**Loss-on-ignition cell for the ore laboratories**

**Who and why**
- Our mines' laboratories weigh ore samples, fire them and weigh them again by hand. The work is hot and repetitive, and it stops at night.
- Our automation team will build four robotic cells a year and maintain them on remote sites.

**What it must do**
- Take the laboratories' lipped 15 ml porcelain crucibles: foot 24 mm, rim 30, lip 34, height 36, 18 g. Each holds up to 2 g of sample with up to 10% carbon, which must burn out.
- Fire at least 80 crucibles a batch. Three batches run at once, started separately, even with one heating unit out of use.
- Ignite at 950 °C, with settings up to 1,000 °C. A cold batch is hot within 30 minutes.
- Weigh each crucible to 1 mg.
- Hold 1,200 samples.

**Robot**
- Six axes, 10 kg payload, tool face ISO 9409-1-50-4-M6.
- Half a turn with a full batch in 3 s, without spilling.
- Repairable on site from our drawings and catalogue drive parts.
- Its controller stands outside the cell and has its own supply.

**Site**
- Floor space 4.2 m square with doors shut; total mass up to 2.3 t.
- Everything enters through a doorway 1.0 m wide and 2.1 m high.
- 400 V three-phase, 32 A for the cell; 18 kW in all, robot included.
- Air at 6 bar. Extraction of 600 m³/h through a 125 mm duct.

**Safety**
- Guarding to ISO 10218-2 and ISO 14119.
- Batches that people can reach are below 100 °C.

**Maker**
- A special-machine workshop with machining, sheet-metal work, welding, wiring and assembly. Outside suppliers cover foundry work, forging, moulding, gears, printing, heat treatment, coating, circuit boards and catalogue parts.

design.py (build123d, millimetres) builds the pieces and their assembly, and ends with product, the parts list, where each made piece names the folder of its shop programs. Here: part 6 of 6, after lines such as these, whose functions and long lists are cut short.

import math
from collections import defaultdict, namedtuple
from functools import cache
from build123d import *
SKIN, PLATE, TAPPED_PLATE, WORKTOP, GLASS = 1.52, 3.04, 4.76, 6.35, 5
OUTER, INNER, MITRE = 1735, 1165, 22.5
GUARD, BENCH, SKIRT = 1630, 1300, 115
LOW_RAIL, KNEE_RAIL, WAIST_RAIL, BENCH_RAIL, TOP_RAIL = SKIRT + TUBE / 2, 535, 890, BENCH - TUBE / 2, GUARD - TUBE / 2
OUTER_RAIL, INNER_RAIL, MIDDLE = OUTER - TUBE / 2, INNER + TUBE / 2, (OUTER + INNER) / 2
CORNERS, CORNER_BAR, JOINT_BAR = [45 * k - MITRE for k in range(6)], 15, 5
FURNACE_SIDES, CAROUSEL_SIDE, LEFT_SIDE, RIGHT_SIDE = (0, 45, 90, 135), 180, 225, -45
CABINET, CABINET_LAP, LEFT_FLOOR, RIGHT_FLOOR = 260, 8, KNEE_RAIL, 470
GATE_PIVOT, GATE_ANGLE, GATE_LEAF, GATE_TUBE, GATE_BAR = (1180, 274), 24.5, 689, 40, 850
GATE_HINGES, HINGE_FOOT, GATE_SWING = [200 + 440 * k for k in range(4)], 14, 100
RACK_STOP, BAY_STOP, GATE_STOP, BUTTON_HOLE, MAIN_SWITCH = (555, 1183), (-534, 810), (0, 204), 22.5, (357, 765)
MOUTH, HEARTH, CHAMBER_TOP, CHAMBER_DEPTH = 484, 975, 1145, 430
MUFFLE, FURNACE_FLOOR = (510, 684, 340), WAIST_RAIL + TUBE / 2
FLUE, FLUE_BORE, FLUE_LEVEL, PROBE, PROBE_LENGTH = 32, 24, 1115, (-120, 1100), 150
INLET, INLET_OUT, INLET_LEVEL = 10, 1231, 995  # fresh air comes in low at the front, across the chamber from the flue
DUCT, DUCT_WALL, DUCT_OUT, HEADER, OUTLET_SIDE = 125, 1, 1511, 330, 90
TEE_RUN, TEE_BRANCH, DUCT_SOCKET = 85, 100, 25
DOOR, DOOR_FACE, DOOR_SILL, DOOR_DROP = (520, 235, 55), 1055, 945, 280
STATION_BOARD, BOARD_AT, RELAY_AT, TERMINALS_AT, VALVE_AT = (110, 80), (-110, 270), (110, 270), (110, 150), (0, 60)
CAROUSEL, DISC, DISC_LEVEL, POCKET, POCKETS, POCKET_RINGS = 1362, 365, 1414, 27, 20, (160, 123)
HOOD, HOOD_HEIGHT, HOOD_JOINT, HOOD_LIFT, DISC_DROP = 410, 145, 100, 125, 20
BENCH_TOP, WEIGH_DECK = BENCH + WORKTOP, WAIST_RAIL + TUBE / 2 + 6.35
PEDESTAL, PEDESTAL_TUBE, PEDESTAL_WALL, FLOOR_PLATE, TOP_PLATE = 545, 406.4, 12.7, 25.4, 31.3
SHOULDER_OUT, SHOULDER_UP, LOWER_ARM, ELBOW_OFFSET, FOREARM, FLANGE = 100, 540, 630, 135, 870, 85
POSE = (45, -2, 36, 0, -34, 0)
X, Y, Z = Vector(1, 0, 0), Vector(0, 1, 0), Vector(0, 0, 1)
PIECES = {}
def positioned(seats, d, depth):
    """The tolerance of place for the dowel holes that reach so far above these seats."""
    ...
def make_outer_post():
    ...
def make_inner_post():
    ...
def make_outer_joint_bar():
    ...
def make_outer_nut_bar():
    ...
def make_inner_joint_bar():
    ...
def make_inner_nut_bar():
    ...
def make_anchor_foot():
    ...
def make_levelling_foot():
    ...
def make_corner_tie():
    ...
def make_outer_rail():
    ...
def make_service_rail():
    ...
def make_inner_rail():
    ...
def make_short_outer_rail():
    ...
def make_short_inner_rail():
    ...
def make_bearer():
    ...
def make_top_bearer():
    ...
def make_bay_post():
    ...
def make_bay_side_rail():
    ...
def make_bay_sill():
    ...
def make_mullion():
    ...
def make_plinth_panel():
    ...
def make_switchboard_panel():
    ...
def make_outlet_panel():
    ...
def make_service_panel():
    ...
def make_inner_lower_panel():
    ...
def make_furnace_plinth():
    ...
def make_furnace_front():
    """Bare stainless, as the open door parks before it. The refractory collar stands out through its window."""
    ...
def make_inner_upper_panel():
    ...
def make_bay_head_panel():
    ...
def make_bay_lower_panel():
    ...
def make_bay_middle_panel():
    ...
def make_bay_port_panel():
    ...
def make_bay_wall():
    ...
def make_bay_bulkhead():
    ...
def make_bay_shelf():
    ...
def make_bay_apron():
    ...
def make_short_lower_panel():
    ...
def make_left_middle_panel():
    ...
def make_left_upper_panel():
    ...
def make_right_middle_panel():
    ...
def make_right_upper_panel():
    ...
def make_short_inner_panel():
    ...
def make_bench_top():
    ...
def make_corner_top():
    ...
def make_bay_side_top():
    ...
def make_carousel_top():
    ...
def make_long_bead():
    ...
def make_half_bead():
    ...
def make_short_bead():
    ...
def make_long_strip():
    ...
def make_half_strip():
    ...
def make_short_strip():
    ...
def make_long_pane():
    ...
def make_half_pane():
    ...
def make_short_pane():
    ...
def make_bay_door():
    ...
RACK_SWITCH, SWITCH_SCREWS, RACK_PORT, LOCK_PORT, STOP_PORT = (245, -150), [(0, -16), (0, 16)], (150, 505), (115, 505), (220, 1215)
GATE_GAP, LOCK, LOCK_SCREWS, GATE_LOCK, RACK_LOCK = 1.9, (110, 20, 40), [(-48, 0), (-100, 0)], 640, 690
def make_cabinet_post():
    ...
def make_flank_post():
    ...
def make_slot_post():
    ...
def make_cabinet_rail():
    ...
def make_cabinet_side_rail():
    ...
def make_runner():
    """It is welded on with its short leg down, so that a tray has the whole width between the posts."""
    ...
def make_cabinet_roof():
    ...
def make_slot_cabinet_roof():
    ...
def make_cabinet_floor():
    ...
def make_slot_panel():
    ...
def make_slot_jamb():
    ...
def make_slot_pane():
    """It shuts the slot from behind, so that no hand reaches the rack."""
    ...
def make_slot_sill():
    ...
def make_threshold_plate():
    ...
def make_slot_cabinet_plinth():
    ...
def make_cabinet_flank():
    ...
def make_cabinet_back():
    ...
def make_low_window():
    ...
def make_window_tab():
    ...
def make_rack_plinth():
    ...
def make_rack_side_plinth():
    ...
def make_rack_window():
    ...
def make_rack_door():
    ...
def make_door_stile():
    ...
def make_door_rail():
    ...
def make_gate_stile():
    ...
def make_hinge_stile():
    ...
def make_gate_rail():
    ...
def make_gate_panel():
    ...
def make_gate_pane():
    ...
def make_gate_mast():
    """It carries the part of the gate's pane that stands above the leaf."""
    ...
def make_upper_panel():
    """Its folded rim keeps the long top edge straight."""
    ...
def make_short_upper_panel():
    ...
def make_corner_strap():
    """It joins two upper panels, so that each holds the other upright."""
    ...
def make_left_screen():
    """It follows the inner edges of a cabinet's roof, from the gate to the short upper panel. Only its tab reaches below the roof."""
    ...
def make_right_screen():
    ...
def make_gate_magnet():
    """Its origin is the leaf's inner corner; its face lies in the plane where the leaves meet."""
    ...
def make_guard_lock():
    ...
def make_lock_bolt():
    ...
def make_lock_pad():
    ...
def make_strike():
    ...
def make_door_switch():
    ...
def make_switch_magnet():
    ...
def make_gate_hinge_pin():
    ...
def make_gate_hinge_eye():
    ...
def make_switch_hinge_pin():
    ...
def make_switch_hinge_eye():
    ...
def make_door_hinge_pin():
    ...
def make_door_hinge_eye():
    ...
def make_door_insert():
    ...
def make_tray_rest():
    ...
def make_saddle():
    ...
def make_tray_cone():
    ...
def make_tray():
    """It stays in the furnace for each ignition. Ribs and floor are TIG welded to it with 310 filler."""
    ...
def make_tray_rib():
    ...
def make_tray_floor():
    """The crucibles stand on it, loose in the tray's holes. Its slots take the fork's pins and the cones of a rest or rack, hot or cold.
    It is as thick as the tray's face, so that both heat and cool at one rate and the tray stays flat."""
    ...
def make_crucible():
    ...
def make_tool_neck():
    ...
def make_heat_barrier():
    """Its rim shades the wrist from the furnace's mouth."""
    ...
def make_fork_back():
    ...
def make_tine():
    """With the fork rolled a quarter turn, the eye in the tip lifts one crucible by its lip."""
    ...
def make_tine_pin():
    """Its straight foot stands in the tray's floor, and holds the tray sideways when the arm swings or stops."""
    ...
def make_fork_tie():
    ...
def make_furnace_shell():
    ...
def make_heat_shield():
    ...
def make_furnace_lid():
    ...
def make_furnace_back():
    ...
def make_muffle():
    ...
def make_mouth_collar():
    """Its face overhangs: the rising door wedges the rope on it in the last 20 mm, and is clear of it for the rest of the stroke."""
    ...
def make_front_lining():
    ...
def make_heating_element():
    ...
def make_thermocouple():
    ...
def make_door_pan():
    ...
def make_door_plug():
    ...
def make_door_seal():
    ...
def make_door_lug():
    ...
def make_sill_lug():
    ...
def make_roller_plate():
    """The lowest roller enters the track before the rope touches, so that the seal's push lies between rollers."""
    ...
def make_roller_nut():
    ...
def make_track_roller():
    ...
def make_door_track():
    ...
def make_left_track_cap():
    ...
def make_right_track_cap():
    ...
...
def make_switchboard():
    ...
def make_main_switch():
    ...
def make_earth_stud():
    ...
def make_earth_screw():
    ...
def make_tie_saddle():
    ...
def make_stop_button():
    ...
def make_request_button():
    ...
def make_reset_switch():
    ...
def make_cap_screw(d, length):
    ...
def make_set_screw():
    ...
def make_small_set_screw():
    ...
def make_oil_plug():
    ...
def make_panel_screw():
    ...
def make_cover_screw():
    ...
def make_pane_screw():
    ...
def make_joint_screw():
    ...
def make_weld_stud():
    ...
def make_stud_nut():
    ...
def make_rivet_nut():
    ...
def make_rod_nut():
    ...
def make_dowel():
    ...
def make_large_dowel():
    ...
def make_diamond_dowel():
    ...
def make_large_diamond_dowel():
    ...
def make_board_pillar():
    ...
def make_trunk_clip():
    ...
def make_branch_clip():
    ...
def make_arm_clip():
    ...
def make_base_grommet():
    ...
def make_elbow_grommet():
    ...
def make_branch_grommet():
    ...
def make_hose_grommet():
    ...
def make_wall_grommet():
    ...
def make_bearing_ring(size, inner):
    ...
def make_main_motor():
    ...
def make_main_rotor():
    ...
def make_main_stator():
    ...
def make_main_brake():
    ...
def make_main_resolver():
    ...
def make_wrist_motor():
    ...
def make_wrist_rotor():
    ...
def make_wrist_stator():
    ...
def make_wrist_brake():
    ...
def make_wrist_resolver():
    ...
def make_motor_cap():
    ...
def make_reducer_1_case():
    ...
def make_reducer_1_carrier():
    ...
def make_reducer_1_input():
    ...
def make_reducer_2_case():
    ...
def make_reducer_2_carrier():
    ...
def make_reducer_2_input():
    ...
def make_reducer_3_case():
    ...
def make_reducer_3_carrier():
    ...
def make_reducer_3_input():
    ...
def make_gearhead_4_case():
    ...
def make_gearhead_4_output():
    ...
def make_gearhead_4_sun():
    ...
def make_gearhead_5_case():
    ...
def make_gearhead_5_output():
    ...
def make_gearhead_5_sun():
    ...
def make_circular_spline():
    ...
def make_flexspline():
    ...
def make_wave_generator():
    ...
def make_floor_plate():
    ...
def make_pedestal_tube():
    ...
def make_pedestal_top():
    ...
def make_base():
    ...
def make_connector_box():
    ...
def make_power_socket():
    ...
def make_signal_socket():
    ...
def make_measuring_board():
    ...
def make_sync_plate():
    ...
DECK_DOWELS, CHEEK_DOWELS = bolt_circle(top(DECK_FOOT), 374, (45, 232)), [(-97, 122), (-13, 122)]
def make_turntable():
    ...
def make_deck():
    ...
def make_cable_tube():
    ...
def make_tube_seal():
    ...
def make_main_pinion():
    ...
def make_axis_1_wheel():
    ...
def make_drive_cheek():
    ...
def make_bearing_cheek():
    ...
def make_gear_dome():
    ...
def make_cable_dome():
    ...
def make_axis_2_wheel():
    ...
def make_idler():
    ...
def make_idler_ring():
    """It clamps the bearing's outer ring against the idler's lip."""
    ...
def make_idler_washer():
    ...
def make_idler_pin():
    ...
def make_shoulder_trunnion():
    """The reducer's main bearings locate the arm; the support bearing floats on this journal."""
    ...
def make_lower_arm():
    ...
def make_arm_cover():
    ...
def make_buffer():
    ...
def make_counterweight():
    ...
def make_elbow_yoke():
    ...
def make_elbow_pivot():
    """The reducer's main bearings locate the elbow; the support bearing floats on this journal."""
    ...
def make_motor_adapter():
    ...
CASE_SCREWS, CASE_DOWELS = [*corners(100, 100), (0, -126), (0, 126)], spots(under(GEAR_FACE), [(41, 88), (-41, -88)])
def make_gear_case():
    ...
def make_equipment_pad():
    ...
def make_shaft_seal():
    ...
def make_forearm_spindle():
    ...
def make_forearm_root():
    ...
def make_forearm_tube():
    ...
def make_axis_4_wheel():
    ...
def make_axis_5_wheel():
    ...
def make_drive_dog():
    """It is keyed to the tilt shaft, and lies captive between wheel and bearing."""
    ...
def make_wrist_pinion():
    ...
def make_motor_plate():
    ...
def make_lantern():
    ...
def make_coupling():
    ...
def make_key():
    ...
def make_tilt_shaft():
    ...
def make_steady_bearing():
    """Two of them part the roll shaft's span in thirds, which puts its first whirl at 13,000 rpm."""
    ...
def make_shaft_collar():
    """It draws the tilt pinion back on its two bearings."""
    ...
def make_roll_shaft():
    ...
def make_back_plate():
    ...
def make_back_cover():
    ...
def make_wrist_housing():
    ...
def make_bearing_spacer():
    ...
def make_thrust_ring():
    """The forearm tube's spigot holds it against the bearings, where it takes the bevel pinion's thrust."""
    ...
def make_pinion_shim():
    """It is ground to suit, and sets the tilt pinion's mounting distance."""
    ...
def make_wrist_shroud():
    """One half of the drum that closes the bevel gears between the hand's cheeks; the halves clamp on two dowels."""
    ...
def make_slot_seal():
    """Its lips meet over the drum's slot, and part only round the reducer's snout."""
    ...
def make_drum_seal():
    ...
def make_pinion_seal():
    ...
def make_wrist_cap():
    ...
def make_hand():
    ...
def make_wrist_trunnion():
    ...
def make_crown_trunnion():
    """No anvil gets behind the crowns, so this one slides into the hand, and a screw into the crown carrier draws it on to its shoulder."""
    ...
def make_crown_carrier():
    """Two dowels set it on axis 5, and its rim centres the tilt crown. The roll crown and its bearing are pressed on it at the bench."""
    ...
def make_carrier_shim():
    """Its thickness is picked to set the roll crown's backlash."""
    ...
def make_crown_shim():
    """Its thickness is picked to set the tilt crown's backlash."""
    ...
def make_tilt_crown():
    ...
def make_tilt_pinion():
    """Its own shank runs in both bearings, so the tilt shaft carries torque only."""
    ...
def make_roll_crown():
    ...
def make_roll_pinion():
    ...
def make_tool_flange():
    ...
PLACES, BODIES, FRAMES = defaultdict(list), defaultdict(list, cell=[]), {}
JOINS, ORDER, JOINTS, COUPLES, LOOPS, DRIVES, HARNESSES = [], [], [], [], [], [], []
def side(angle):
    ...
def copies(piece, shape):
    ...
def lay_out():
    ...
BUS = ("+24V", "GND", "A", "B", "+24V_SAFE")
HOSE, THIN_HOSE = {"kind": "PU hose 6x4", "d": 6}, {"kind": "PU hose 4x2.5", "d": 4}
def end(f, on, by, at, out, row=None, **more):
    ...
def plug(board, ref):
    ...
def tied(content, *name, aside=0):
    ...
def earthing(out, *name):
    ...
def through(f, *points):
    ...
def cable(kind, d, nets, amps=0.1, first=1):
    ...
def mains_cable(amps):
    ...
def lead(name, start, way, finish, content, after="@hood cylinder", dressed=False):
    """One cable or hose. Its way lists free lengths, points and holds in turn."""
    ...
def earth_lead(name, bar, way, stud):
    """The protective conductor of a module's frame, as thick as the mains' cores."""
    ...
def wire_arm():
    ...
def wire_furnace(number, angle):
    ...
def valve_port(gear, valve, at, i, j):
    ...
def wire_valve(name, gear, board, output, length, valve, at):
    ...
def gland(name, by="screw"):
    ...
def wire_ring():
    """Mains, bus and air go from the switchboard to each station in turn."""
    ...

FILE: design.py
def wire_services():
    """What joins the cell to the works and to the arm's controller leaves under the skirt, behind the first furnace."""
    f, wing, feeder = side(0), side(RIGHT_SIDE), mains_cable(30)
    line, load = (end(wing, "Main switch-1", "screw", (OUTER + SKIN - 90, MAIN_SWITCH[0], MAIN_SWITCH[1] + z), -X, Y) for z in (-19, 19))
    contacts = cable("8x0.5 cable", 7.5, [f"ARM_{kind}_{channel}{k}" for kind in ("STOP", "GUARD") for channel in "AB" for k in (1, 2)])
    for name, start, way, content in (
            ("Supply", line, [1120, *through(wing, (1520, 430, 735)), *through(f, (1520, -500, 680), (1660, -410, 450))], feeder),
            ("Air supply", gland("Air supply", "fitting"), [580, *through(f, (1645, 250, 530), (1670, 335, 400))], HOSE),
            ("Controller stop", gland("Controller stop"), [575, *through(f, (1677, 225, 550), (1685, 270, 400))], contacts),
            ("Controller bus", gland("Controller bus", "RJ45"), [675, *through(f, (1677, 215, 590), (1685, 305, 400))], {"kind": "Cat6 cable", "d": 6})):
        outside = {"by": "open", "at": f.point(OUTER + 60, LEAVING[name], 12), "out": f.way(-X)}
        lead(name, start, [*way, tied(content, name), 175], outside, content)
    lead("Feed", load, [1015, *through(wing, (1500, 430, 784)), *through(f, (1520, -370, 760))], gland("Feed"), feeder)
    nipple = end(f, "Duct cap-1", "fitting", (DUCT_OUT, DOWNPIPE - TEE_RUN - 42, HEADER), -Y)
    lead("Suction", gland("Suction", "fitting"), [310, *through(f, (1580, 215, 510), (1530, 235, 400))], nipple, THIN_HOSE)
    earth_lead("Earth", gland("Earth"), [505, *through(f, (1500, 65, 510), (1440, 80, SHELF + 80))], earthing(Y, "Switchboard shelf", 1))
    terminal = end(wing, "Main switch-1", "screw", (OUTER - 65, MAIN_SWITCH[0], MAIN_SWITCH[1] + 40), Z, Y)
    earth_lead("Switch earth", terminal, [165], earthing(-X, "Frame", RIGHT_SIDE))


def wire_stops():
    """Two channels through the three stop buttons, and two through the switches of gate and rack door."""
    f, left = side(0), side(LEFT_SIDE)
    loop = lambda kind, *ends: cable("4x0.34 cable", 4.8, [f"{kind}_{channel}{k}" for channel in "AB" for k in ends])
    button = lambda name, y=0: end(*FRAMES[name], "screw", (0, y, -40), -Z, X, pitch=4)
    along_side = lambda content, corner, aside: [680, tied(content, "Low rail", 45 * corner, aside=aside), 680]
    content = loop("STOP", 1, 2)
    lead("Rack stop", gland("Rack stop"), [675, f.point(1650, -300, 620), tied(content, "Rack stop", 0), 745, side(RIGHT_SIDE).point(1620, 555, 900)], button("Rack stop"), content)
    content, way = loop("STOP", 2, 4), [725, *through(f, (1470, 200, 480), (1420, 330, 200))]
    for corner in range(1, 6):
        way += [tied(content, "Bay stop", corner), *([825] if corner == 5 else along_side(content, corner, 2.5))]
    lead("Bay stop", gland("Bay stop"), [*way, left.point(1560, -480, 450)], button("Bay stop", -5), content)
    content = loop("STOP", 3, 4)
    x, z = MIDDLE + STOP_PORT[0], STOP_PORT[1]
    way = [1080, *through(left, (1620, -450, 1050), (x, -CABINET - 30, z), (x, 30 - CABINET, z), (x, -175, 1300), (x + 15, -175, 1520)), tied(content, "Gate stop", 1), 225, tied(content, "Gate stop", 0), 335, left.point(1560, 195, 1540)]
    lead("Gate stop", button("Bay stop", 5), way, button("Gate stop"), content)
    for k, (angle, j, passes, way) in enumerate(((LEFT_SIDE, 1, range(1, 6), [790, *through(f, (1470, 160, 480), (1460, 300, 200))]), (RIGHT_SIDE, -1, [0], [740, f.point(1640, -300, 490)])), 1):
        content = loop("GUARD", k, k + 1)
        for corner in passes:
            way += [tied(content, "Gate", corner), *([965] if corner == passes[-1] else along_side(content, corner, -2.5))]
        switch = end(side(angle), f"Switch hinge pin-{k}", "lead", (GATE_PIVOT[0], j * GATE_PIVOT[1], GATE_HINGES[0] - 50), -Z, X)
        lead(f"Gate switch {k}", gland(f"Gate switch {k}"), [*way, *through(side(angle), (1450, -300 * j, 106), (1390, 190 * j, 106)), tied(content, "Gate", angle), 145], switch, content)
    port = [(MIDDLE + RACK_PORT[0], y, RACK_PORT[1]) for y in (CABINET + 120, CABINET - 40, RACK_SWITCH[1] + 60)]
    switch = end(FRAMES["rack switch"], "Door switch-1", "lead", (-8, 0, 8), -X, Y)
    lead("Rack switch", gland("Rack switch"), [1400, f.point(1600, -300, 520), *through(side(RIGHT_SIDE), *port)], switch, loop("GUARD", 3, 4))


def wire_locks():
    """Both locks' bolt contacts go on in the guard's two channels. Request and reset lie outside, beside the rack door."""
    f, right = side(0), side(RIGHT_SIDE)
    lock_cable = lambda coil, first: cable("6x0.25 robot cable", 5.4, [*[f"GUARD_{channel}{first + k}" for channel in "AB" for k in (0, 1)], coil, "GND"], 0.25)
    socket_of = lambda name, number: end(FRAMES[name], f"Guard lock-{number}", "M12 8", (-LOCK[0], 0, -6), -X, Z)
    content = lock_cable("GATE_RELEASE", 4)
    way = [805, f.point(1625, -300, 500), tied(content, "Gate", 0, aside=5.2), 955, *through(right, (1435, 300, 106), (1380, -180, 106)), tied(content, "Gate", RIGHT_SIDE, aside=-5.2)]
    round_rail = through(FRAMES["Gate lock", 2][0], (-210, 70, 10), (-140, 5, 16))
    for k, run in enumerate(([265], [415], [325, *round_rail])):
        way += [*run, tied(content, "Gate lock", k)]
    lead("Gate lock", gland("Gate lock"), [*way, 200], socket_of("gate lock", 1), content)
    port = [(MIDDLE + LOCK_PORT[0], y, LOCK_PORT[1]) for y in (CABINET + 120, CABINET - 40, -120)]
    lead("Rack lock", gland("Rack lock"), [1725, f.point(1580, -300, 510), *through(right, *port)], socket_of("rack lock", 2), lock_cable("RACK_RELEASE", 5))
    for name, nets, aside, (first, last), bend in (("Request button", ("+24V", "REQUEST", "RELEASED", "GND"), 2.2, (715, 870), (1610, 400, 1100)), ("Reset switch", ("+24V", "RESET"), -2.2, (760, 290), (1620, 575, 680))):
        content = cable(f"{len(nets)}x0.25 cable", 4.2, nets)
        way = [first, f.point(1620, -300, 640), tied(content, "Buttons", 0, aside=aside), last, right.point(*bend)]
        lead(name, gland(name), way, end(*FRAMES[name], "screw", (0, 0, -40), -Z, X, pitch=4), content)


def wire_carousel(air):
    f, (gear, board, hood_valve, lift_valve) = side(CAROUSEL_SIDE), FRAMES["station", CAROUSEL_SIDE]
    wire_valve("Hood valve", gear, board, 1, 160, hood_valve, RELAY_AT)
    wire_valve("Lift valve", gear, board, 2, 235, lift_valve, VALVE_AT)
    lead("Air 6", air, [370, gear.point(210, 160, 25)], end(gear, hood_valve, "fitting", (RELAY_AT[0] + VALVE[0] / 2, RELAY_AT[1] - 8, 25), X), HOSE)
    stepper = end(f, "Stepper-1", "M12 5", (CAROUSEL + 28.5, 0, LIFT_TOP + 60), X, Y)
    lead("Stepper", plug(board, "J2"), [670, *through(f, (1480, -90, 810), (1545, -50, 930), (1500, -10, 1070))], stepper, cable("5x0.5 screened robot cable", 5.8, BUS, 2), "Balance-1")
    balance = end(f, "Balance-1", "M8 4", (CAROUSEL + 100, POCKET_RINGS[0], BALANCE_TABLE + 50), X, Y)
    lead("Balance", plug(board, "J6"), [885, *through(f, (1420, 0, 850), (1570, 130, 890), (1575, 160, 1130))], balance, cable("4x0.25 screened cable", 4.4, BUS[:4], 0.2), "Balance-1")
    switches = end(f, "Lift cylinder-1", "M5 3", (CAROUSEL + 33, 0, WEIGH_DECK + 42), X, Z)
    lead("Lift switches", plug(board, "J7"), [585, *through(f, (1470, -40, 790), (1545, 0, 900))], switches, cable("3x0.14 cable", 3.2, ("END1", "GND", "END2"), 0.01), "Balance-1")
    content, way = cable("3x0.14 cable", 3.2, ("END3", "GND", "END4"), 0.01), [965, *through(f, (1560, -70, 800), (1680, -25, 1100))]
    for k, length in enumerate((190, 130, 144, 225)):
        way += [tied(content, "Hood", k, aside=6 * (1 if k > 1 else -1)), length]
    switches = end(f, "Hood cylinder-1", "M5 3", (CAROUSEL, 19, HEAD_SEAT - HOOD_SWITCHES), Y, Z)
    lead("Hood switches", plug(board, "J8"), [*way, *through(f, (CAROUSEL + 45, 25, TOP_RAIL - 20), (CAROUSEL, 85, GUARD))], switches, content)
    for j, job, z, (first, last) in zip((-1, 1), ("up", "down"), HOOD_PORTS, ((900, 180), (915, 345))):
        port = end(f, "Lift cylinder-1", "fitting", (CAROUSEL + 28, 20 * j, WEIGH_DECK + 35), X)
        lead(f"Lift {job}", valve_port(gear, lift_valve, VALVE_AT, j, 1), [640, *through(f, (1480, 20 * j, 720), (1530, 20 * j, 900))], port, HOSE, "Balance-1")
        way = [first, *through(f, (1300, 80 + 10 * j, 815), (1420, 75 + 10 * j, 820), (1560, 65 + 10 * j, 830), (1690, 10 * j, 1100))]
        for k, length in enumerate((190, 130, 145, last)):
            way += [tied(THIN_HOSE, "Hood", k, aside=2.1 * j), length]
        way += through(f, (CAROUSEL + 55, 40 + 6 * j, TOP_RAIL - 10), (CAROUSEL + 20, 70 + 6 * j, HEAD_SEAT - z - 15))
        lead(f"Hood {job}", valve_port(gear, hood_valve, RELAY_AT, j, 1), way, end(f, "Hood cylinder-1", "fitting", (CAROUSEL, 20, HEAD_SEAT - z), Y), THIN_HOSE)


def wire_up():
    wire_arm()
    for number, angle in enumerate(FURNACE_SIDES, 1):
        wire_furnace(number, angle)
    wire_carousel(wire_ring())
    wire_services()
    wire_stops()
    wire_locks()


def reach(bearing, out, up, yaw=0):
    """Joint values that bring the wrist centre to a bearing, a radius and a height, with the tray level and turned by yaw."""
    x, z, upper = out - SHOULDER_OUT, up - PEDESTAL - SHOULDER_UP, math.hypot(FOREARM, ELBOW_OFFSET)
    span, yaw = math.hypot(x, z), math.radians(yaw)
    corner = lambda a, b, c: math.acos((a * a + b * b - c * c) / (2 * a * b))
    shoulder = math.atan2(x, z) - corner(LOWER_ARM, span, upper)
    elbow = math.pi / 2 + math.atan2(ELBOW_OFFSET, FOREARM) - corner(LOWER_ARM, upper, span)
    pitch = shoulder + elbow
    wrist = (-math.atan2(math.sin(yaw), math.sin(pitch) * math.cos(yaw)), -math.acos(math.cos(pitch) * math.cos(yaw)), math.atan2(math.cos(pitch) * math.sin(yaw), math.sin(pitch)))
    angles = [bearing - 90, *map(math.degrees, (shoulder, elbow, *wrist))]
    return {f"axis {k + 1}": round(a - POSE[k], 1) for k, a in enumerate(angles)}


if __name__ == "__main__":
    lay_out()
    wire_up()
    assembly = Compound(children=[
        *copies("Floor plate", make_floor_plate()),  # Floor plate
        *copies("Pedestal tube", make_pedestal_tube()),  # Pedestal tube
        *copies("Pedestal top", make_pedestal_top()),  # Pedestal top
        *copies("Large dowel", make_large_dowel()),  # Large dowel
        *copies("Large diamond dowel", make_large_diamond_dowel()),  # Large diamond dowel
        *copies("Base", make_base()),  # Base
        *copies("Screw M16x70", make_cap_screw(16, 70)),  # Screw M16x70
        *copies("Sync plate", make_sync_plate()),  # Sync plate
        *copies("Base grommet", make_base_grommet()),  # Base grommet
        *copies("Earth screw", make_earth_screw()),  # Earth screw
        *copies("Board pillar", make_board_pillar()),  # Board pillar
        *copies("Measuring board", make_measuring_board()),  # Measuring board
        *copies("Screw M3x6", make_cap_screw(3, 6)),  # Screw M3x6
        *copies("Reducer 1 case", make_reducer_1_case()),  # Reducer 1 case
        *copies("Reducer 1 carrier", make_reducer_1_carrier()),  # Reducer 1 carrier
        *copies("Reducer 1 input", make_reducer_1_input()),  # Reducer 1 input
        *copies("Screw M10x40", make_cap_screw(10, 40)),  # Screw M10x40
        *copies("Turntable", make_turntable()),  # Turntable
        *copies("Oil plug", make_oil_plug()),  # Oil plug
        *copies("Screw M10x30", make_cap_screw(10, 30)),  # Screw M10x30
        *copies("Axis 1 wheel", make_axis_1_wheel()),  # Axis 1 wheel
        *copies("Screw M5x30", make_cap_screw(5, 30)),  # Screw M5x30
        *copies("Tube seal", make_tube_seal()),  # Tube seal
        *copies("Deck", make_deck()),  # Deck
        *copies("Cable tube", make_cable_tube()),  # Cable tube
        *copies("Screw M4x10", make_cap_screw(4, 10)),  # Screw M4x10
        *copies("Trunk clip", make_trunk_clip()),  # Trunk clip
        *copies("Branch clip", make_branch_clip()),  # Branch clip
        *copies("Drive cheek", make_drive_cheek()),  # Drive cheek
        *copies("Screw M10x25", make_cap_screw(10, 25)),  # Screw M10x25
        *copies("Bearing cheek", make_bearing_cheek()),  # Bearing cheek
        *copies("Screw M10x35", make_cap_screw(10, 35)),  # Screw M10x35
        *copies("Main motor", make_main_motor()),  # Main motor
        *copies("Main stator", make_main_stator()),  # Main stator
        *copies("Main brake", make_main_brake()),  # Main brake
        *copies("Main resolver", make_main_resolver()),  # Main resolver
        *copies("Main rotor", make_main_rotor()),  # Main rotor
        *copies("Main pinion", make_main_pinion()),  # Main pinion
        *copies("Set screw", make_set_screw()),  # Set screw
        *copies("Screw M8x25", make_cap_screw(8, 25)),  # Screw M8x25
        *copies("Motor cap", make_motor_cap()),  # Motor cap
        *copies("Screw M4x12", make_cap_screw(4, 12)),  # Screw M4x12
        *copies("Lower arm", make_lower_arm()),  # Lower arm
        *copies("Bearing 6826 inner", make_bearing_ring("6826", inner=True)),  # Bearing 6826 inner
        *copies("Bearing 6826 outer", make_bearing_ring("6826", inner=False)),  # Bearing 6826 outer
        *copies("Arm clip", make_arm_clip()),  # Arm clip
        *copies("Buffer", make_buffer()),  # Buffer
        *copies("Counterweight", make_counterweight()),  # Counterweight
        *copies("Screw M12x80", make_cap_screw(12, 80)),  # Screw M12x80
        *copies("Reducer 2 case", make_reducer_2_case()),  # Reducer 2 case
        *copies("Reducer 2 carrier", make_reducer_2_carrier()),  # Reducer 2 carrier
        *copies("Reducer 2 input", make_reducer_2_input()),  # Reducer 2 input
        *copies("Screw M8x35", make_cap_screw(8, 35)),  # Screw M8x35
        *copies("Screw M12x90", make_cap_screw(12, 90)),  # Screw M12x90
        *copies("Shoulder trunnion", make_shoulder_trunnion()),  # Shoulder trunnion
        *copies("Axis 2 wheel", make_axis_2_wheel()),  # Axis 2 wheel
        *copies("Screw M6x30", make_cap_screw(6, 30)),  # Screw M6x30
        *copies("Idler pin", make_idler_pin()),  # Idler pin
        *copies("Idler", make_idler()),  # Idler
        *copies("Bearing 6204 inner", make_bearing_ring("6204", inner=True)),  # Bearing 6204 inner
        *copies("Bearing 6204 outer", make_bearing_ring("6204", inner=False)),  # Bearing 6204 outer
        *copies("Idler ring", make_idler_ring()),  # Idler ring
        *copies("Idler washer", make_idler_washer()),  # Idler washer
        *copies("Screw M6x16", make_cap_screw(6, 16)),  # Screw M6x16
        *copies("Gear dome", make_gear_dome()),  # Gear dome
        *copies("Screw M6x25", make_cap_screw(6, 25)),  # Screw M6x25
        *copies("Bearing 6004 inner", make_bearing_ring("6004", inner=True)),  # Bearing 6004 inner
        *copies("Bearing 6004 outer", make_bearing_ring("6004", inner=False)),  # Bearing 6004 outer
        *copies("Elbow yoke", make_elbow_yoke()),  # Elbow yoke
        *copies("Dowel", make_dowel()),  # Dowel
        *copies("Diamond dowel", make_diamond_dowel()),  # Diamond dowel
        *copies("Gear case", make_gear_case()),  # Gear case
        *copies("Screw M10x20", make_cap_screw(10, 20)),  # Screw M10x20
        *copies("Equipment pad", make_equipment_pad()),  # Equipment pad
        *copies("Screw M5x10", make_cap_screw(5, 10)),  # Screw M5x10
        *copies("Reducer 3 case", make_reducer_3_case()),  # Reducer 3 case
        *copies("Reducer 3 carrier", make_reducer_3_carrier()),  # Reducer 3 carrier
        *copies("Reducer 3 input", make_reducer_3_input()),  # Reducer 3 input
        *copies("Screw M10x70", make_cap_screw(10, 70)),  # Screw M10x70
        *copies("Motor adapter", make_motor_adapter()),  # Motor adapter
        *copies("Screw M6x70", make_cap_screw(6, 70)),  # Screw M6x70
        *copies("Elbow pivot", make_elbow_pivot()),  # Elbow pivot
        *copies("Screw M5x12", make_cap_screw(5, 12)),  # Screw M5x12
        *copies("Bearing 6914 inner", make_bearing_ring("6914", inner=True)),  # Bearing 6914 inner
        *copies("Bearing 6914 outer", make_bearing_ring("6914", inner=False)),  # Bearing 6914 outer
        *copies("Shaft seal", make_shaft_seal()),  # Shaft seal
        *copies("Forearm spindle", make_forearm_spindle()),  # Forearm spindle
        *copies("Axis 4 wheel", make_axis_4_wheel()),  # Axis 4 wheel
        *copies("Screw M5x25", make_cap_screw(5, 25)),  # Screw M5x25
        *copies("Bearing 6804 inner", make_bearing_ring("6804", inner=True)),  # Bearing 6804 inner
        *copies("Bearing 6804 outer", make_bearing_ring("6804", inner=False)),  # Bearing 6804 outer
        *copies("Forearm root", make_forearm_root()),  # Forearm root
        *copies("Forearm tube", make_forearm_tube()),  # Forearm tube
        *copies("Wrist housing", make_wrist_housing()),  # Wrist housing
        *copies("Bearing 6006 inner", make_bearing_ring("6006", inner=True)),  # Bearing 6006 inner
        *copies("Bearing 6006 outer", make_bearing_ring("6006", inner=False)),  # Bearing 6006 outer
        *copies("Bearing spacer", make_bearing_spacer()),  # Bearing spacer
        *copies("Thrust ring", make_thrust_ring()),  # Thrust ring
        *copies("Tilt shaft", make_tilt_shaft()),  # Tilt shaft
        *copies("Steady bearing", make_steady_bearing()),  # Steady bearing
        *copies("Bearing 688 inner", make_bearing_ring("688", inner=True)),  # Bearing 688 inner
        *copies("Bearing 688 outer", make_bearing_ring("688", inner=False)),  # Bearing 688 outer
        *copies("Key", make_key()),  # Key
        *copies("Tilt pinion", make_tilt_pinion()),  # Tilt pinion
        *copies("Small set screw", make_small_set_screw()),  # Small set screw
        *copies("Pinion seal", make_pinion_seal()),  # Pinion seal
        *copies("Pinion shim", make_pinion_shim()),  # Pinion shim
        *copies("Roll shaft", make_roll_shaft()),  # Roll shaft
        *copies("Roll pinion", make_roll_pinion()),  # Roll pinion
        *copies("Shaft collar", make_shaft_collar()),  # Shaft collar
        *copies("Hand", make_hand()),  # Hand
        *copies("Carrier shim", make_carrier_shim()),  # Carrier shim
        *copies("Crown shim", make_crown_shim()),  # Crown shim
        *copies("Tilt crown", make_tilt_crown()),  # Tilt crown
        *copies("Roll crown", make_roll_crown()),  # Roll crown
        *copies("Bearing 608 inner", make_bearing_ring("608", inner=True)),  # Bearing 608 inner
        *copies("Bearing 608 outer", make_bearing_ring("608", inner=False)),  # Bearing 608 outer
        *copies("Crown carrier", make_crown_carrier()),  # Crown carrier
        *copies("Circular spline", make_circular_spline()),  # Circular spline
        *copies("Flexspline", make_flexspline()),  # Flexspline
        *copies("Wave generator", make_wave_generator()),  # Wave generator
        *copies("Screw M3x12", make_cap_screw(3, 12)),  # Screw M3x12
        *copies("Wrist shroud", make_wrist_shroud()),  # Wrist shroud
        *copies("Drum seal", make_drum_seal()),  # Drum seal
        *copies("Slot seal", make_slot_seal()),  # Slot seal
        *copies("Panel screw", make_panel_screw()),  # Panel screw
        *copies("Wrist trunnion", make_wrist_trunnion()),  # Wrist trunnion
        *copies("Crown trunnion", make_crown_trunnion()),  # Crown trunnion
        *copies("Wrist cap", make_wrist_cap()),  # Wrist cap
        *copies("Tool flange", make_tool_flange()),  # Tool flange
        *copies("Drive dog", make_drive_dog()),  # Drive dog
        *copies("Motor plate", make_motor_plate()),  # Motor plate
        *copies("Lantern", make_lantern()),  # Lantern
        *copies("Screw M5x16", make_cap_screw(5, 16)),  # Screw M5x16
        *copies("Bearing 6805 inner", make_bearing_ring("6805", inner=True)),  # Bearing 6805 inner
        *copies("Bearing 6805 outer", make_bearing_ring("6805", inner=False)),  # Bearing 6805 outer
        *copies("Gearhead 4 case", make_gearhead_4_case()),  # Gearhead 4 case
        *copies("Gearhead 4 output", make_gearhead_4_output()),  # Gearhead 4 output
        *copies("Gearhead 4 sun", make_gearhead_4_sun()),  # Gearhead 4 sun
        *copies("Wrist pinion", make_wrist_pinion()),  # Wrist pinion
        *copies("Gearhead 5 case", make_gearhead_5_case()),  # Gearhead 5 case
        *copies("Gearhead 5 output", make_gearhead_5_output()),  # Gearhead 5 output
        *copies("Gearhead 5 sun", make_gearhead_5_sun()),  # Gearhead 5 sun
        *copies("Axis 5 wheel", make_axis_5_wheel()),  # Axis 5 wheel
        *copies("Screw M5x20", make_cap_screw(5, 20)),  # Screw M5x20
        *copies("Coupling", make_coupling()),  # Coupling
        *copies("Wrist motor", make_wrist_motor()),  # Wrist motor
        *copies("Wrist stator", make_wrist_stator()),  # Wrist stator
        *copies("Wrist brake", make_wrist_brake()),  # Wrist brake
        *copies("Wrist resolver", make_wrist_resolver()),  # Wrist resolver
        *copies("Wrist rotor", make_wrist_rotor()),  # Wrist rotor
        *copies("Screw M4x20", make_cap_screw(4, 20)),  # Screw M4x20
        *copies("Back plate", make_back_plate()),  # Back plate
        *copies("Earth stud", make_earth_stud()),  # Earth stud
        *copies("Elbow grommet", make_elbow_grommet()),  # Elbow grommet
        *copies("Branch grommet", make_branch_grommet()),  # Branch grommet
        *copies("Back cover", make_back_cover()),  # Back cover
        *copies("Screw M4x40", make_cap_screw(4, 40)),  # Screw M4x40
        *copies("Arm cover", make_arm_cover()),  # Arm cover
        *copies("Cable dome", make_cable_dome()),  # Cable dome
        *copies("Connector box", make_connector_box()),  # Connector box
        *copies("Power socket", make_power_socket()),  # Power socket
        *copies("Screw M4x16", make_cap_screw(4, 16)),  # Screw M4x16
        *copies("Signal socket", make_signal_socket()),  # Signal socket
        *copies("Screw M6x60", make_cap_screw(6, 60)),  # Screw M6x60
        *copies("Anchor foot", make_anchor_foot()),  # Anchor foot
        *copies("Inner post", make_inner_post()),  # Inner post
        *copies("Corner tie", make_corner_tie()),  # Corner tie
        *copies("Outer post", make_outer_post()),  # Outer post
        *copies("Tie saddle", make_tie_saddle()),  # Tie saddle
        *copies("Levelling foot", make_levelling_foot()),  # Levelling foot
        *copies("Inner nut bar", make_inner_nut_bar()),  # Inner nut bar
        *copies("Outer nut bar", make_outer_nut_bar()),  # Outer nut bar
        *copies("Inner joint bar", make_inner_joint_bar()),  # Inner joint bar
        *copies("Outer joint bar", make_outer_joint_bar()),  # Outer joint bar
        *copies("Inner rail", make_inner_rail()),  # Inner rail
        *copies("Gear plate", make_gear_plate()),  # Gear plate
        *copies("Outer rail", make_outer_rail()),  # Outer rail
        *copies("Service rail", make_service_rail()),  # Service rail
        *copies("Bearer", make_bearer()),  # Bearer
        *copies("Top bearer", make_top_bearer()),  # Top bearer
        *copies("Cabinet post", make_cabinet_post()),  # Cabinet post
        *copies("Flank post", make_flank_post()),  # Flank post
        *copies("Slot post", make_slot_post()),  # Slot post
        *copies("Cabinet rail", make_cabinet_rail()),  # Cabinet rail
        *copies("Cabinet side rail", make_cabinet_side_rail()),  # Cabinet side rail
        *copies("Cabinet floor", make_cabinet_floor()),  # Cabinet floor
        *copies("Runner", make_runner()),  # Runner
        *copies("Tray cone", make_tray_cone()),  # Tray cone
        *copies("Cabinet back", make_cabinet_back()),  # Cabinet back
        *copies("Short inner rail", make_short_inner_rail()),  # Short inner rail
        *copies("Short outer rail", make_short_outer_rail()),  # Short outer rail
        *copies("Bay post", make_bay_post()),  # Bay post
        *copies("Bay side rail", make_bay_side_rail()),  # Bay side rail
        *copies("Bay lower panel", make_bay_lower_panel()),  # Bay lower panel
        *copies("Bay middle panel", make_bay_middle_panel()),  # Bay middle panel
        *copies("Bay port panel", make_bay_port_panel()),  # Bay port panel
        *copies("Bay sill", make_bay_sill()),  # Bay sill
        *copies("Bay apron", make_bay_apron()),  # Bay apron
        *copies("Bay shelf", make_bay_shelf()),  # Bay shelf
        *copies("Bay wall", make_bay_wall()),  # Bay wall
        *copies("Bay head panel", make_bay_head_panel()),  # Bay head panel
        *copies("Mullion", make_mullion()),  # Mullion
        *copies("Weigh deck", make_weigh_deck()),  # Weigh deck
        *copies("Bay bulkhead", make_bay_bulkhead()),  # Bay bulkhead
        *copies("Head arm", make_head_arm()),  # Head arm
        *copies("Head plate", make_head_plate()),  # Head plate
        *copies("Switchboard shelf", make_switchboard_shelf()),  # Switchboard shelf
        *copies("Front lining", make_front_lining()),  # Front lining
        *copies("Furnace plinth", make_furnace_plinth()),  # Furnace plinth
        *copies("Furnace front", make_furnace_front()),  # Furnace front
        *copies("Switchboard panel", make_switchboard_panel()),  # Switchboard panel
        *copies("Heat shield", make_heat_shield()),  # Heat shield
        *copies("Furnace shell", make_furnace_shell()),  # Furnace shell
        *copies("Downpipe", make_downpipe()),  # Downpipe
        *copies("Furnace lid", make_furnace_lid()),  # Furnace lid
        *copies("Cylinder bracket", make_cylinder_bracket()),  # Cylinder bracket
        *copies("Door track", make_door_track()),  # Door track
        *copies("Plinth panel", make_plinth_panel()),  # Plinth panel
        *copies("Outlet panel", make_outlet_panel()),  # Outlet panel
        *copies("Inner lower panel", make_inner_lower_panel()),  # Inner lower panel
        *copies("Inner upper panel", make_inner_upper_panel()),  # Inner upper panel
        *copies("Short lower panel", make_short_lower_panel()),  # Short lower panel
        *copies("Left middle panel", make_left_middle_panel()),  # Left middle panel
        *copies("Left upper panel", make_left_upper_panel()),  # Left upper panel
        *copies("Short inner panel", make_short_inner_panel()),  # Short inner panel
        *copies("Right middle panel", make_right_middle_panel()),  # Right middle panel
        *copies("Right upper panel", make_right_upper_panel()),  # Right upper panel
        *copies("Slot cabinet plinth", make_slot_cabinet_plinth()),  # Slot cabinet plinth
        *copies("Slot panel", make_slot_panel()),  # Slot panel
        *copies("Slot jamb", make_slot_jamb()),  # Slot jamb
        *copies("Slot sill", make_slot_sill()),  # Slot sill
        *copies("Cabinet flank", make_cabinet_flank()),  # Cabinet flank
        *copies("Slot cabinet roof", make_slot_cabinet_roof()),  # Slot cabinet roof
        *copies("Threshold plate", make_threshold_plate()),  # Threshold plate
        *copies("Rack plinth", make_rack_plinth()),  # Rack plinth
        *copies("Rack side plinth", make_rack_side_plinth()),  # Rack side plinth
        *copies("Cabinet roof", make_cabinet_roof()),  # Cabinet roof
        *copies("Bench top", make_bench_top()),  # Bench top
        *copies("Bay side top", make_bay_side_top()),  # Bay side top
        *copies("Corner top", make_corner_top()),  # Corner top
        *copies("Weld stud", make_weld_stud()),  # Weld stud
        *copies("Long bead", make_long_bead()),  # Long bead
        *copies("Half bead", make_half_bead()),  # Half bead
        *copies("Short bead", make_short_bead()),  # Short bead
        *copies("Window tab", make_window_tab()),  # Window tab
        *copies("Switch hinge pin", make_switch_hinge_pin()),  # Switch hinge pin
        *copies("Switch hinge eye", make_switch_hinge_eye()),  # Switch hinge eye
        *copies("Gate hinge pin", make_gate_hinge_pin()),  # Gate hinge pin
        *copies("Gate hinge eye", make_gate_hinge_eye()),  # Gate hinge eye
        *copies("Hinge stile", make_hinge_stile()),  # Hinge stile
        *copies("Gate rail", make_gate_rail()),  # Gate rail

        *copies("Gate stile", make_gate_stile()),  # Gate stile
        *copies("Gate panel", make_gate_panel()),  # Gate panel
        *copies("Gate magnet", make_gate_magnet()),  # Gate magnet
        *copies("Strike", make_strike()),  # Strike
        *copies("Lock pad", make_lock_pad()),  # Lock pad
        *copies("Door stile", make_door_stile()),  # Door stile
        *copies("Door rail", make_door_rail()),  # Door rail
        *copies("Door hinge pin", make_door_hinge_pin()),  # Door hinge pin
        *copies("Door hinge eye", make_door_hinge_eye()),  # Door hinge eye
        *copies("Joint screw", make_joint_screw()),  # Joint screw
        *copies("Tray rest", make_tray_rest()),  # Tray rest
        *copies("Saddle", make_saddle()),  # Saddle
        *copies("Stud nut", make_stud_nut()),  # Stud nut
        *copies("Duct tee", make_duct_tee()),  # Duct tee
        *copies("Duct clip", make_duct_clip()),  # Duct clip
        *copies("Duct cap", make_duct_cap()),  # Duct cap
        *copies("Short duct", make_short_duct()),  # Short duct
        *copies("Duct bend", make_duct_bend()),  # Duct bend
        *copies("Long duct", make_long_duct()),  # Long duct
        *copies("Half duct", make_half_duct()),  # Half duct
        *copies("Outlet duct", make_outlet_duct()),  # Outlet duct
        *copies("Station board", make_station_board()),  # Station board
        *copies("Heater relay", make_heater_relay()),  # Heater relay
        *copies("Screw M4x8", make_cap_screw(4, 8)),  # Screw M4x8
        *copies("Terminal block", make_terminal_block()),  # Terminal block
        *copies("Air valve", make_air_valve()),  # Air valve
        *copies("Door cylinder", make_door_cylinder()),  # Door cylinder
        *copies("Door piston rod", make_door_piston_rod()),  # Door piston rod
        *copies("Nose nut", make_nose_nut()),  # Nose nut
        *copies("Rod nut", make_rod_nut()),  # Rod nut
        *copies("Hose grommet", make_hose_grommet()),  # Hose grommet
        *copies("Air fitting", make_air_fitting()),  # Air fitting
        *copies("Door pan", make_door_pan()),  # Door pan
        *copies("Door lug", make_door_lug()),  # Door lug
        *copies("Sill lug", make_sill_lug()),  # Sill lug
        *copies("Roller plate", make_roller_plate()),  # Roller plate
        *copies("Track roller", make_track_roller()),  # Track roller
        *copies("Roller nut", make_roller_nut()),  # Roller nut
        *copies("Door plug", make_door_plug()),  # Door plug
        *copies("Door seal", make_door_seal()),  # Door seal
        *copies("Lintel", make_lintel()),  # Lintel
        *copies("Left track cap", make_left_track_cap()),  # Left track cap
        *copies("Right track cap", make_right_track_cap()),  # Right track cap
        *copies("Heating element", make_heating_element()),  # Heating element
        *copies("Muffle", make_muffle()),  # Muffle
        *copies("Mouth collar", make_mouth_collar()),  # Mouth collar
        *copies("Flue pipe", make_flue_pipe()),  # Flue pipe
        *copies("Furnace back", make_furnace_back()),  # Furnace back
        *copies("Thermocouple", make_thermocouple()),  # Thermocouple
        *copies("Switchboard", make_switchboard()),  # Switchboard
        *copies("Screw M6x10", make_cap_screw(6, 10)),  # Screw M6x10
        *copies("Main switch", make_main_switch()),  # Main switch
        *copies("Stop button", make_stop_button()),  # Stop button
        *copies("Request button", make_request_button()),  # Request button
        *copies("Reset switch", make_reset_switch()),  # Reset switch
        *copies("Door switch", make_door_switch()),  # Door switch
        *copies("Wall grommet", make_wall_grommet()),  # Wall grommet
        *copies("Lift cylinder", make_lift_cylinder()),  # Lift cylinder
        *copies("Lift yoke", make_lift_yoke()),  # Lift yoke
        *copies("Motor stool", make_motor_stool()),  # Motor stool
        *copies("Screw M6x12", make_cap_screw(6, 12)),  # Screw M6x12
        *copies("Stepper", make_stepper()),  # Stepper
        *copies("Stepper shaft", make_stepper_shaft()),  # Stepper shaft
        *copies("Carousel shaft", make_carousel_shaft()),  # Carousel shaft
        *copies("Pillar foot", make_pillar_foot()),  # Pillar foot
        *copies("Balance pillar", make_balance_pillar()),  # Balance pillar
        *copies("Balance table", make_balance_table()),  # Balance table
        *copies("Balance", make_balance()),  # Balance
        *copies("Draught ring", make_draught_ring()),  # Draught ring
        *copies("Rivet nut", make_rivet_nut()),  # Rivet nut
        *copies("Carousel top", make_carousel_top()),  # Carousel top
        *copies("Cover screw", make_cover_screw()),  # Cover screw
        *copies("Carousel bush", make_carousel_bush()),  # Carousel bush
        *copies("Balance stem", make_balance_stem()),  # Balance stem
        *copies("Balance pan", make_balance_pan()),  # Balance pan
        *copies("Carousel hub", make_carousel_hub()),  # Carousel hub
        *copies("Carousel disc", make_carousel_disc()),  # Carousel disc
        *copies("Hood wall", make_hood_wall()),  # Hood wall
        *copies("Hood rim", make_hood_rim()),  # Hood rim
        *copies("Hood roof", make_hood_roof()),  # Hood roof
        *copies("Hood insert", make_hood_insert()),  # Hood insert
        *copies("Hood cylinder", make_hood_cylinder()),  # Hood cylinder
        *copies("Hood piston rod", make_hood_piston_rod()),  # Hood piston rod
        *copies("Service panel", make_service_panel()),  # Service panel
        *copies("Long pane", make_long_pane()),  # Long pane
        *copies("Half pane", make_half_pane()),  # Half pane
        *copies("Short pane", make_short_pane()),  # Short pane
        *copies("Long strip", make_long_strip()),  # Long strip
        *copies("Half strip", make_half_strip()),  # Half strip
        *copies("Short strip", make_short_strip()),  # Short strip
        *copies("Pane screw", make_pane_screw()),  # Pane screw
        *copies("Low window", make_low_window()),  # Low window
        *copies("Rack window", make_rack_window()),  # Rack window
        *copies("Gate pane", make_gate_pane()),  # Gate pane
        *copies("Gate mast", make_gate_mast()),  # Gate mast
        *copies("Slot pane", make_slot_pane()),  # Slot pane
        *copies("Guard lock", make_guard_lock()),  # Guard lock
        *copies("Lock bolt", make_lock_bolt()),  # Lock bolt
        *copies("Screw M5x45", make_cap_screw(5, 45)),  # Screw M5x45
        *copies("Tray", make_tray()),  # Tray
        *copies("Tray rib", make_tray_rib()),  # Tray rib
        *copies("Tray floor", make_tray_floor()),  # Tray floor
        *copies("Rack door", make_rack_door()),  # Rack door
        *copies("Bay door", make_bay_door()),  # Bay door
        *copies("Door insert", make_door_insert()),  # Door insert
        *copies("Switch magnet", make_switch_magnet()),  # Switch magnet
        *copies("Left screen", make_left_screen()),  # Left screen
        *copies("Right screen", make_right_screen()),  # Right screen
        *copies("Upper panel", make_upper_panel()),  # Upper panel
        *copies("Short upper panel", make_short_upper_panel()),  # Short upper panel
        *copies("Corner strap", make_corner_strap()),  # Corner strap
        *copies("Tool neck", make_tool_neck()),  # Tool neck
        *copies("Heat barrier", make_heat_barrier()),  # Heat barrier
        *copies("Fork back", make_fork_back()),  # Fork back
        *copies("Tine", make_tine()),  # Tine
        *copies("Fork tie", make_fork_tie()),  # Fork tie
        *copies("Tine pin", make_tine_pin()),  # Tine pin
        *copies("Crucible", make_crucible()),  # Crucible
    ])

    flue = side(OUTLET_SIDE).point(DUCT_OUT, MOUTH / 2 + 25, FLUE_LEVEL)
    product = {
        "name": "Robotic loss-on-ignition analyser cell",
        "yearly": 4,

        "pieces": PIECES,
        "bodies": BODIES,
        "joins": JOINS,
        "joints": JOINTS,
        "loops": LOOPS,
        "couples": COUPLES,
        "bends": [["Slot seal-1", "Circular spline-1"], ["Slot seal-1", "Wave generator-1"]],  # the reducer's snout, with the shaft in it, parts the lips
        "tolerances": {"Turntable": positioned(DECK_DOWELS, 10, -4), "Deck": positioned(DECK_DOWELS, 10, 4),
                       "Gear case": positioned(CASE_DOWELS, 6, -4), "Motor plate": positioned(CASE_DOWELS, 6, 4)},
        "drives": DRIVES,
        "tools": [{"on": "Tool flange-1", "at": FRAMES["flange"].point(FLANGE, 0, 0), "payload_kg": 10}],
        # 400 V, 3 x 32 A: Supply > main switch > Feed > contactors > Mains 1 to 4 > each heater relay (20 A fuse) > muffle, 15 A, with its cut-out.
        # PE: from each furnace's terminal block to its muffle, back, service panel and the stud on its frame; from the main switch to the stud on its frame.
        # +24V, fused at 2 A: the switchboard's supply > Bus 1 to 5 > station boards (thermocouple on J3, heater relay on J9, door and lift switches on J7,
        # hood switches on J8) and balance (J6); and > request button, reset switch and the two locks' solenoids, 0.25 A each.
        # +24V_SAFE, 2.8 A, fused at 4 A: through the safety relays > valves (J5; the hood's on J4) and the stepper's driver (J2 of the last board).
        # Arm, from its controller outside the cell: power socket > U, V, W of each motor (5 A or 1.5 A) and its 24 V brake (0.5 A);
        # signal socket > 24 V, 0.3 A and RS-485 > measuring board > six resolvers.
        # The three stop buttons (STOP), and the switches and lock bolts of gate and rack door (GUARD), each lie in series, in two channels, on a safety relay.
        # Either relay drops +24V_SAFE and the dump valve, and opens its two contacts in "Controller stop", which lie in the controller's
        # stop chains and cut the arm's drives. Only STOP drops the heaters' contactors. "Controller bus" tells the controller which furnace door is open.
        # Springs keep both guards locked, also without power. On a request the arm sets its tray down and parks; the solenoids draw the bolts once
        # it stands, all four door switches read shut and the last hot tray has cooled. The knob on each lock frees it from inside.
        # Neither relay closes again until the reset key is turned outside; whoever goes in takes that key along.
        # The carousel indexes only while the lift's switch reads up, and the fork enters only while the hood's does.
        # Air, 6 bar: service unit > dump valve > Air 1 to 6 > valves > door, lift and hood cylinders.
        # With both coils dead a valve centres and vents the pilots of its checks, which hold the cylinder where it is.
        # The contactors close only while the suction switch, on the hose "Suction", finds the fume header under suction.
        "harnesses": HARNESSES,
        "order": ORDER,
        "stands": False,
        "mounted": ["Floor plate-1", "Pillar foot-1", *[f"Anchor foot-{k + 1}" for k in range(len(CORNERS))]],  # all on floor anchors
        "show": [
            {"move": reach(135, 875, 1380), "seconds": 0.4},
            {"move": {**reach(157, 492, 1380, -22), "door 4": DOOR_DROP, "carousel": 45}, "seconds": 1.9},
            *[{"move": reach(157, 492, up, -22), "seconds": 0.2, "steady": True} for up in (1270, 1170, 1070, 985)],
            *[{"move": reach(135, out, 985), "seconds": 0.3, "steady": True} for out in (492, 600, 710, 820, 925, 820, 710, 600, 492)],
            *[{"move": reach(157, 492, up, -22), "seconds": 0.2, "steady": True} for up in (985, 1070, 1170, 1270)],
            {"move": {**reach(157, 492, 1380, -22), "carousel lift": DISC_DROP}, "seconds": 1},
            {"move": {**reach(40, 760, 1480, -30), "door 4": 0, "hood": HOOD_LIFT, "carousel lift": 0}, "seconds": 1.9},
            {"move": {**reach(22.5, 915, 1360), "carousel": 90}, "seconds": 0.9},
        ],
        # Samples are ignited at 950 C; a chamber, and the tray in it, can be set to 1000 C at most.
        # The elements run at 1100 C, and a muffle's outer skin at 130 C. The flows are a furnace's fresh air, from its inlet through the chamber to its flue,
        # and its fumes, from there to the extraction's outlet; compressed air runs in the harnesses' hoses.
        "spec": {"grams": 2000000, "volts": 400, "watts": 18000,
                 "flows": [{"of": "air", "in": side(OUTLET_SIDE).point(INLET_OUT, 10 - MUFFLE[1] / 2, INLET_LEVEL), "out": flue, "bore": 8},
                           {"of": "air", "in": flue, "out": side(OUTLET_SIDE).point(OUTER + 55, OUTLET, HEADER), "bore": 20}],
                 "hot": {f"{piece}-{k + 1}": heat for piece, heat in (("Heating element", 1100), ("Muffle", 130)) for k in range(len(PLACES[piece]))}},
    }
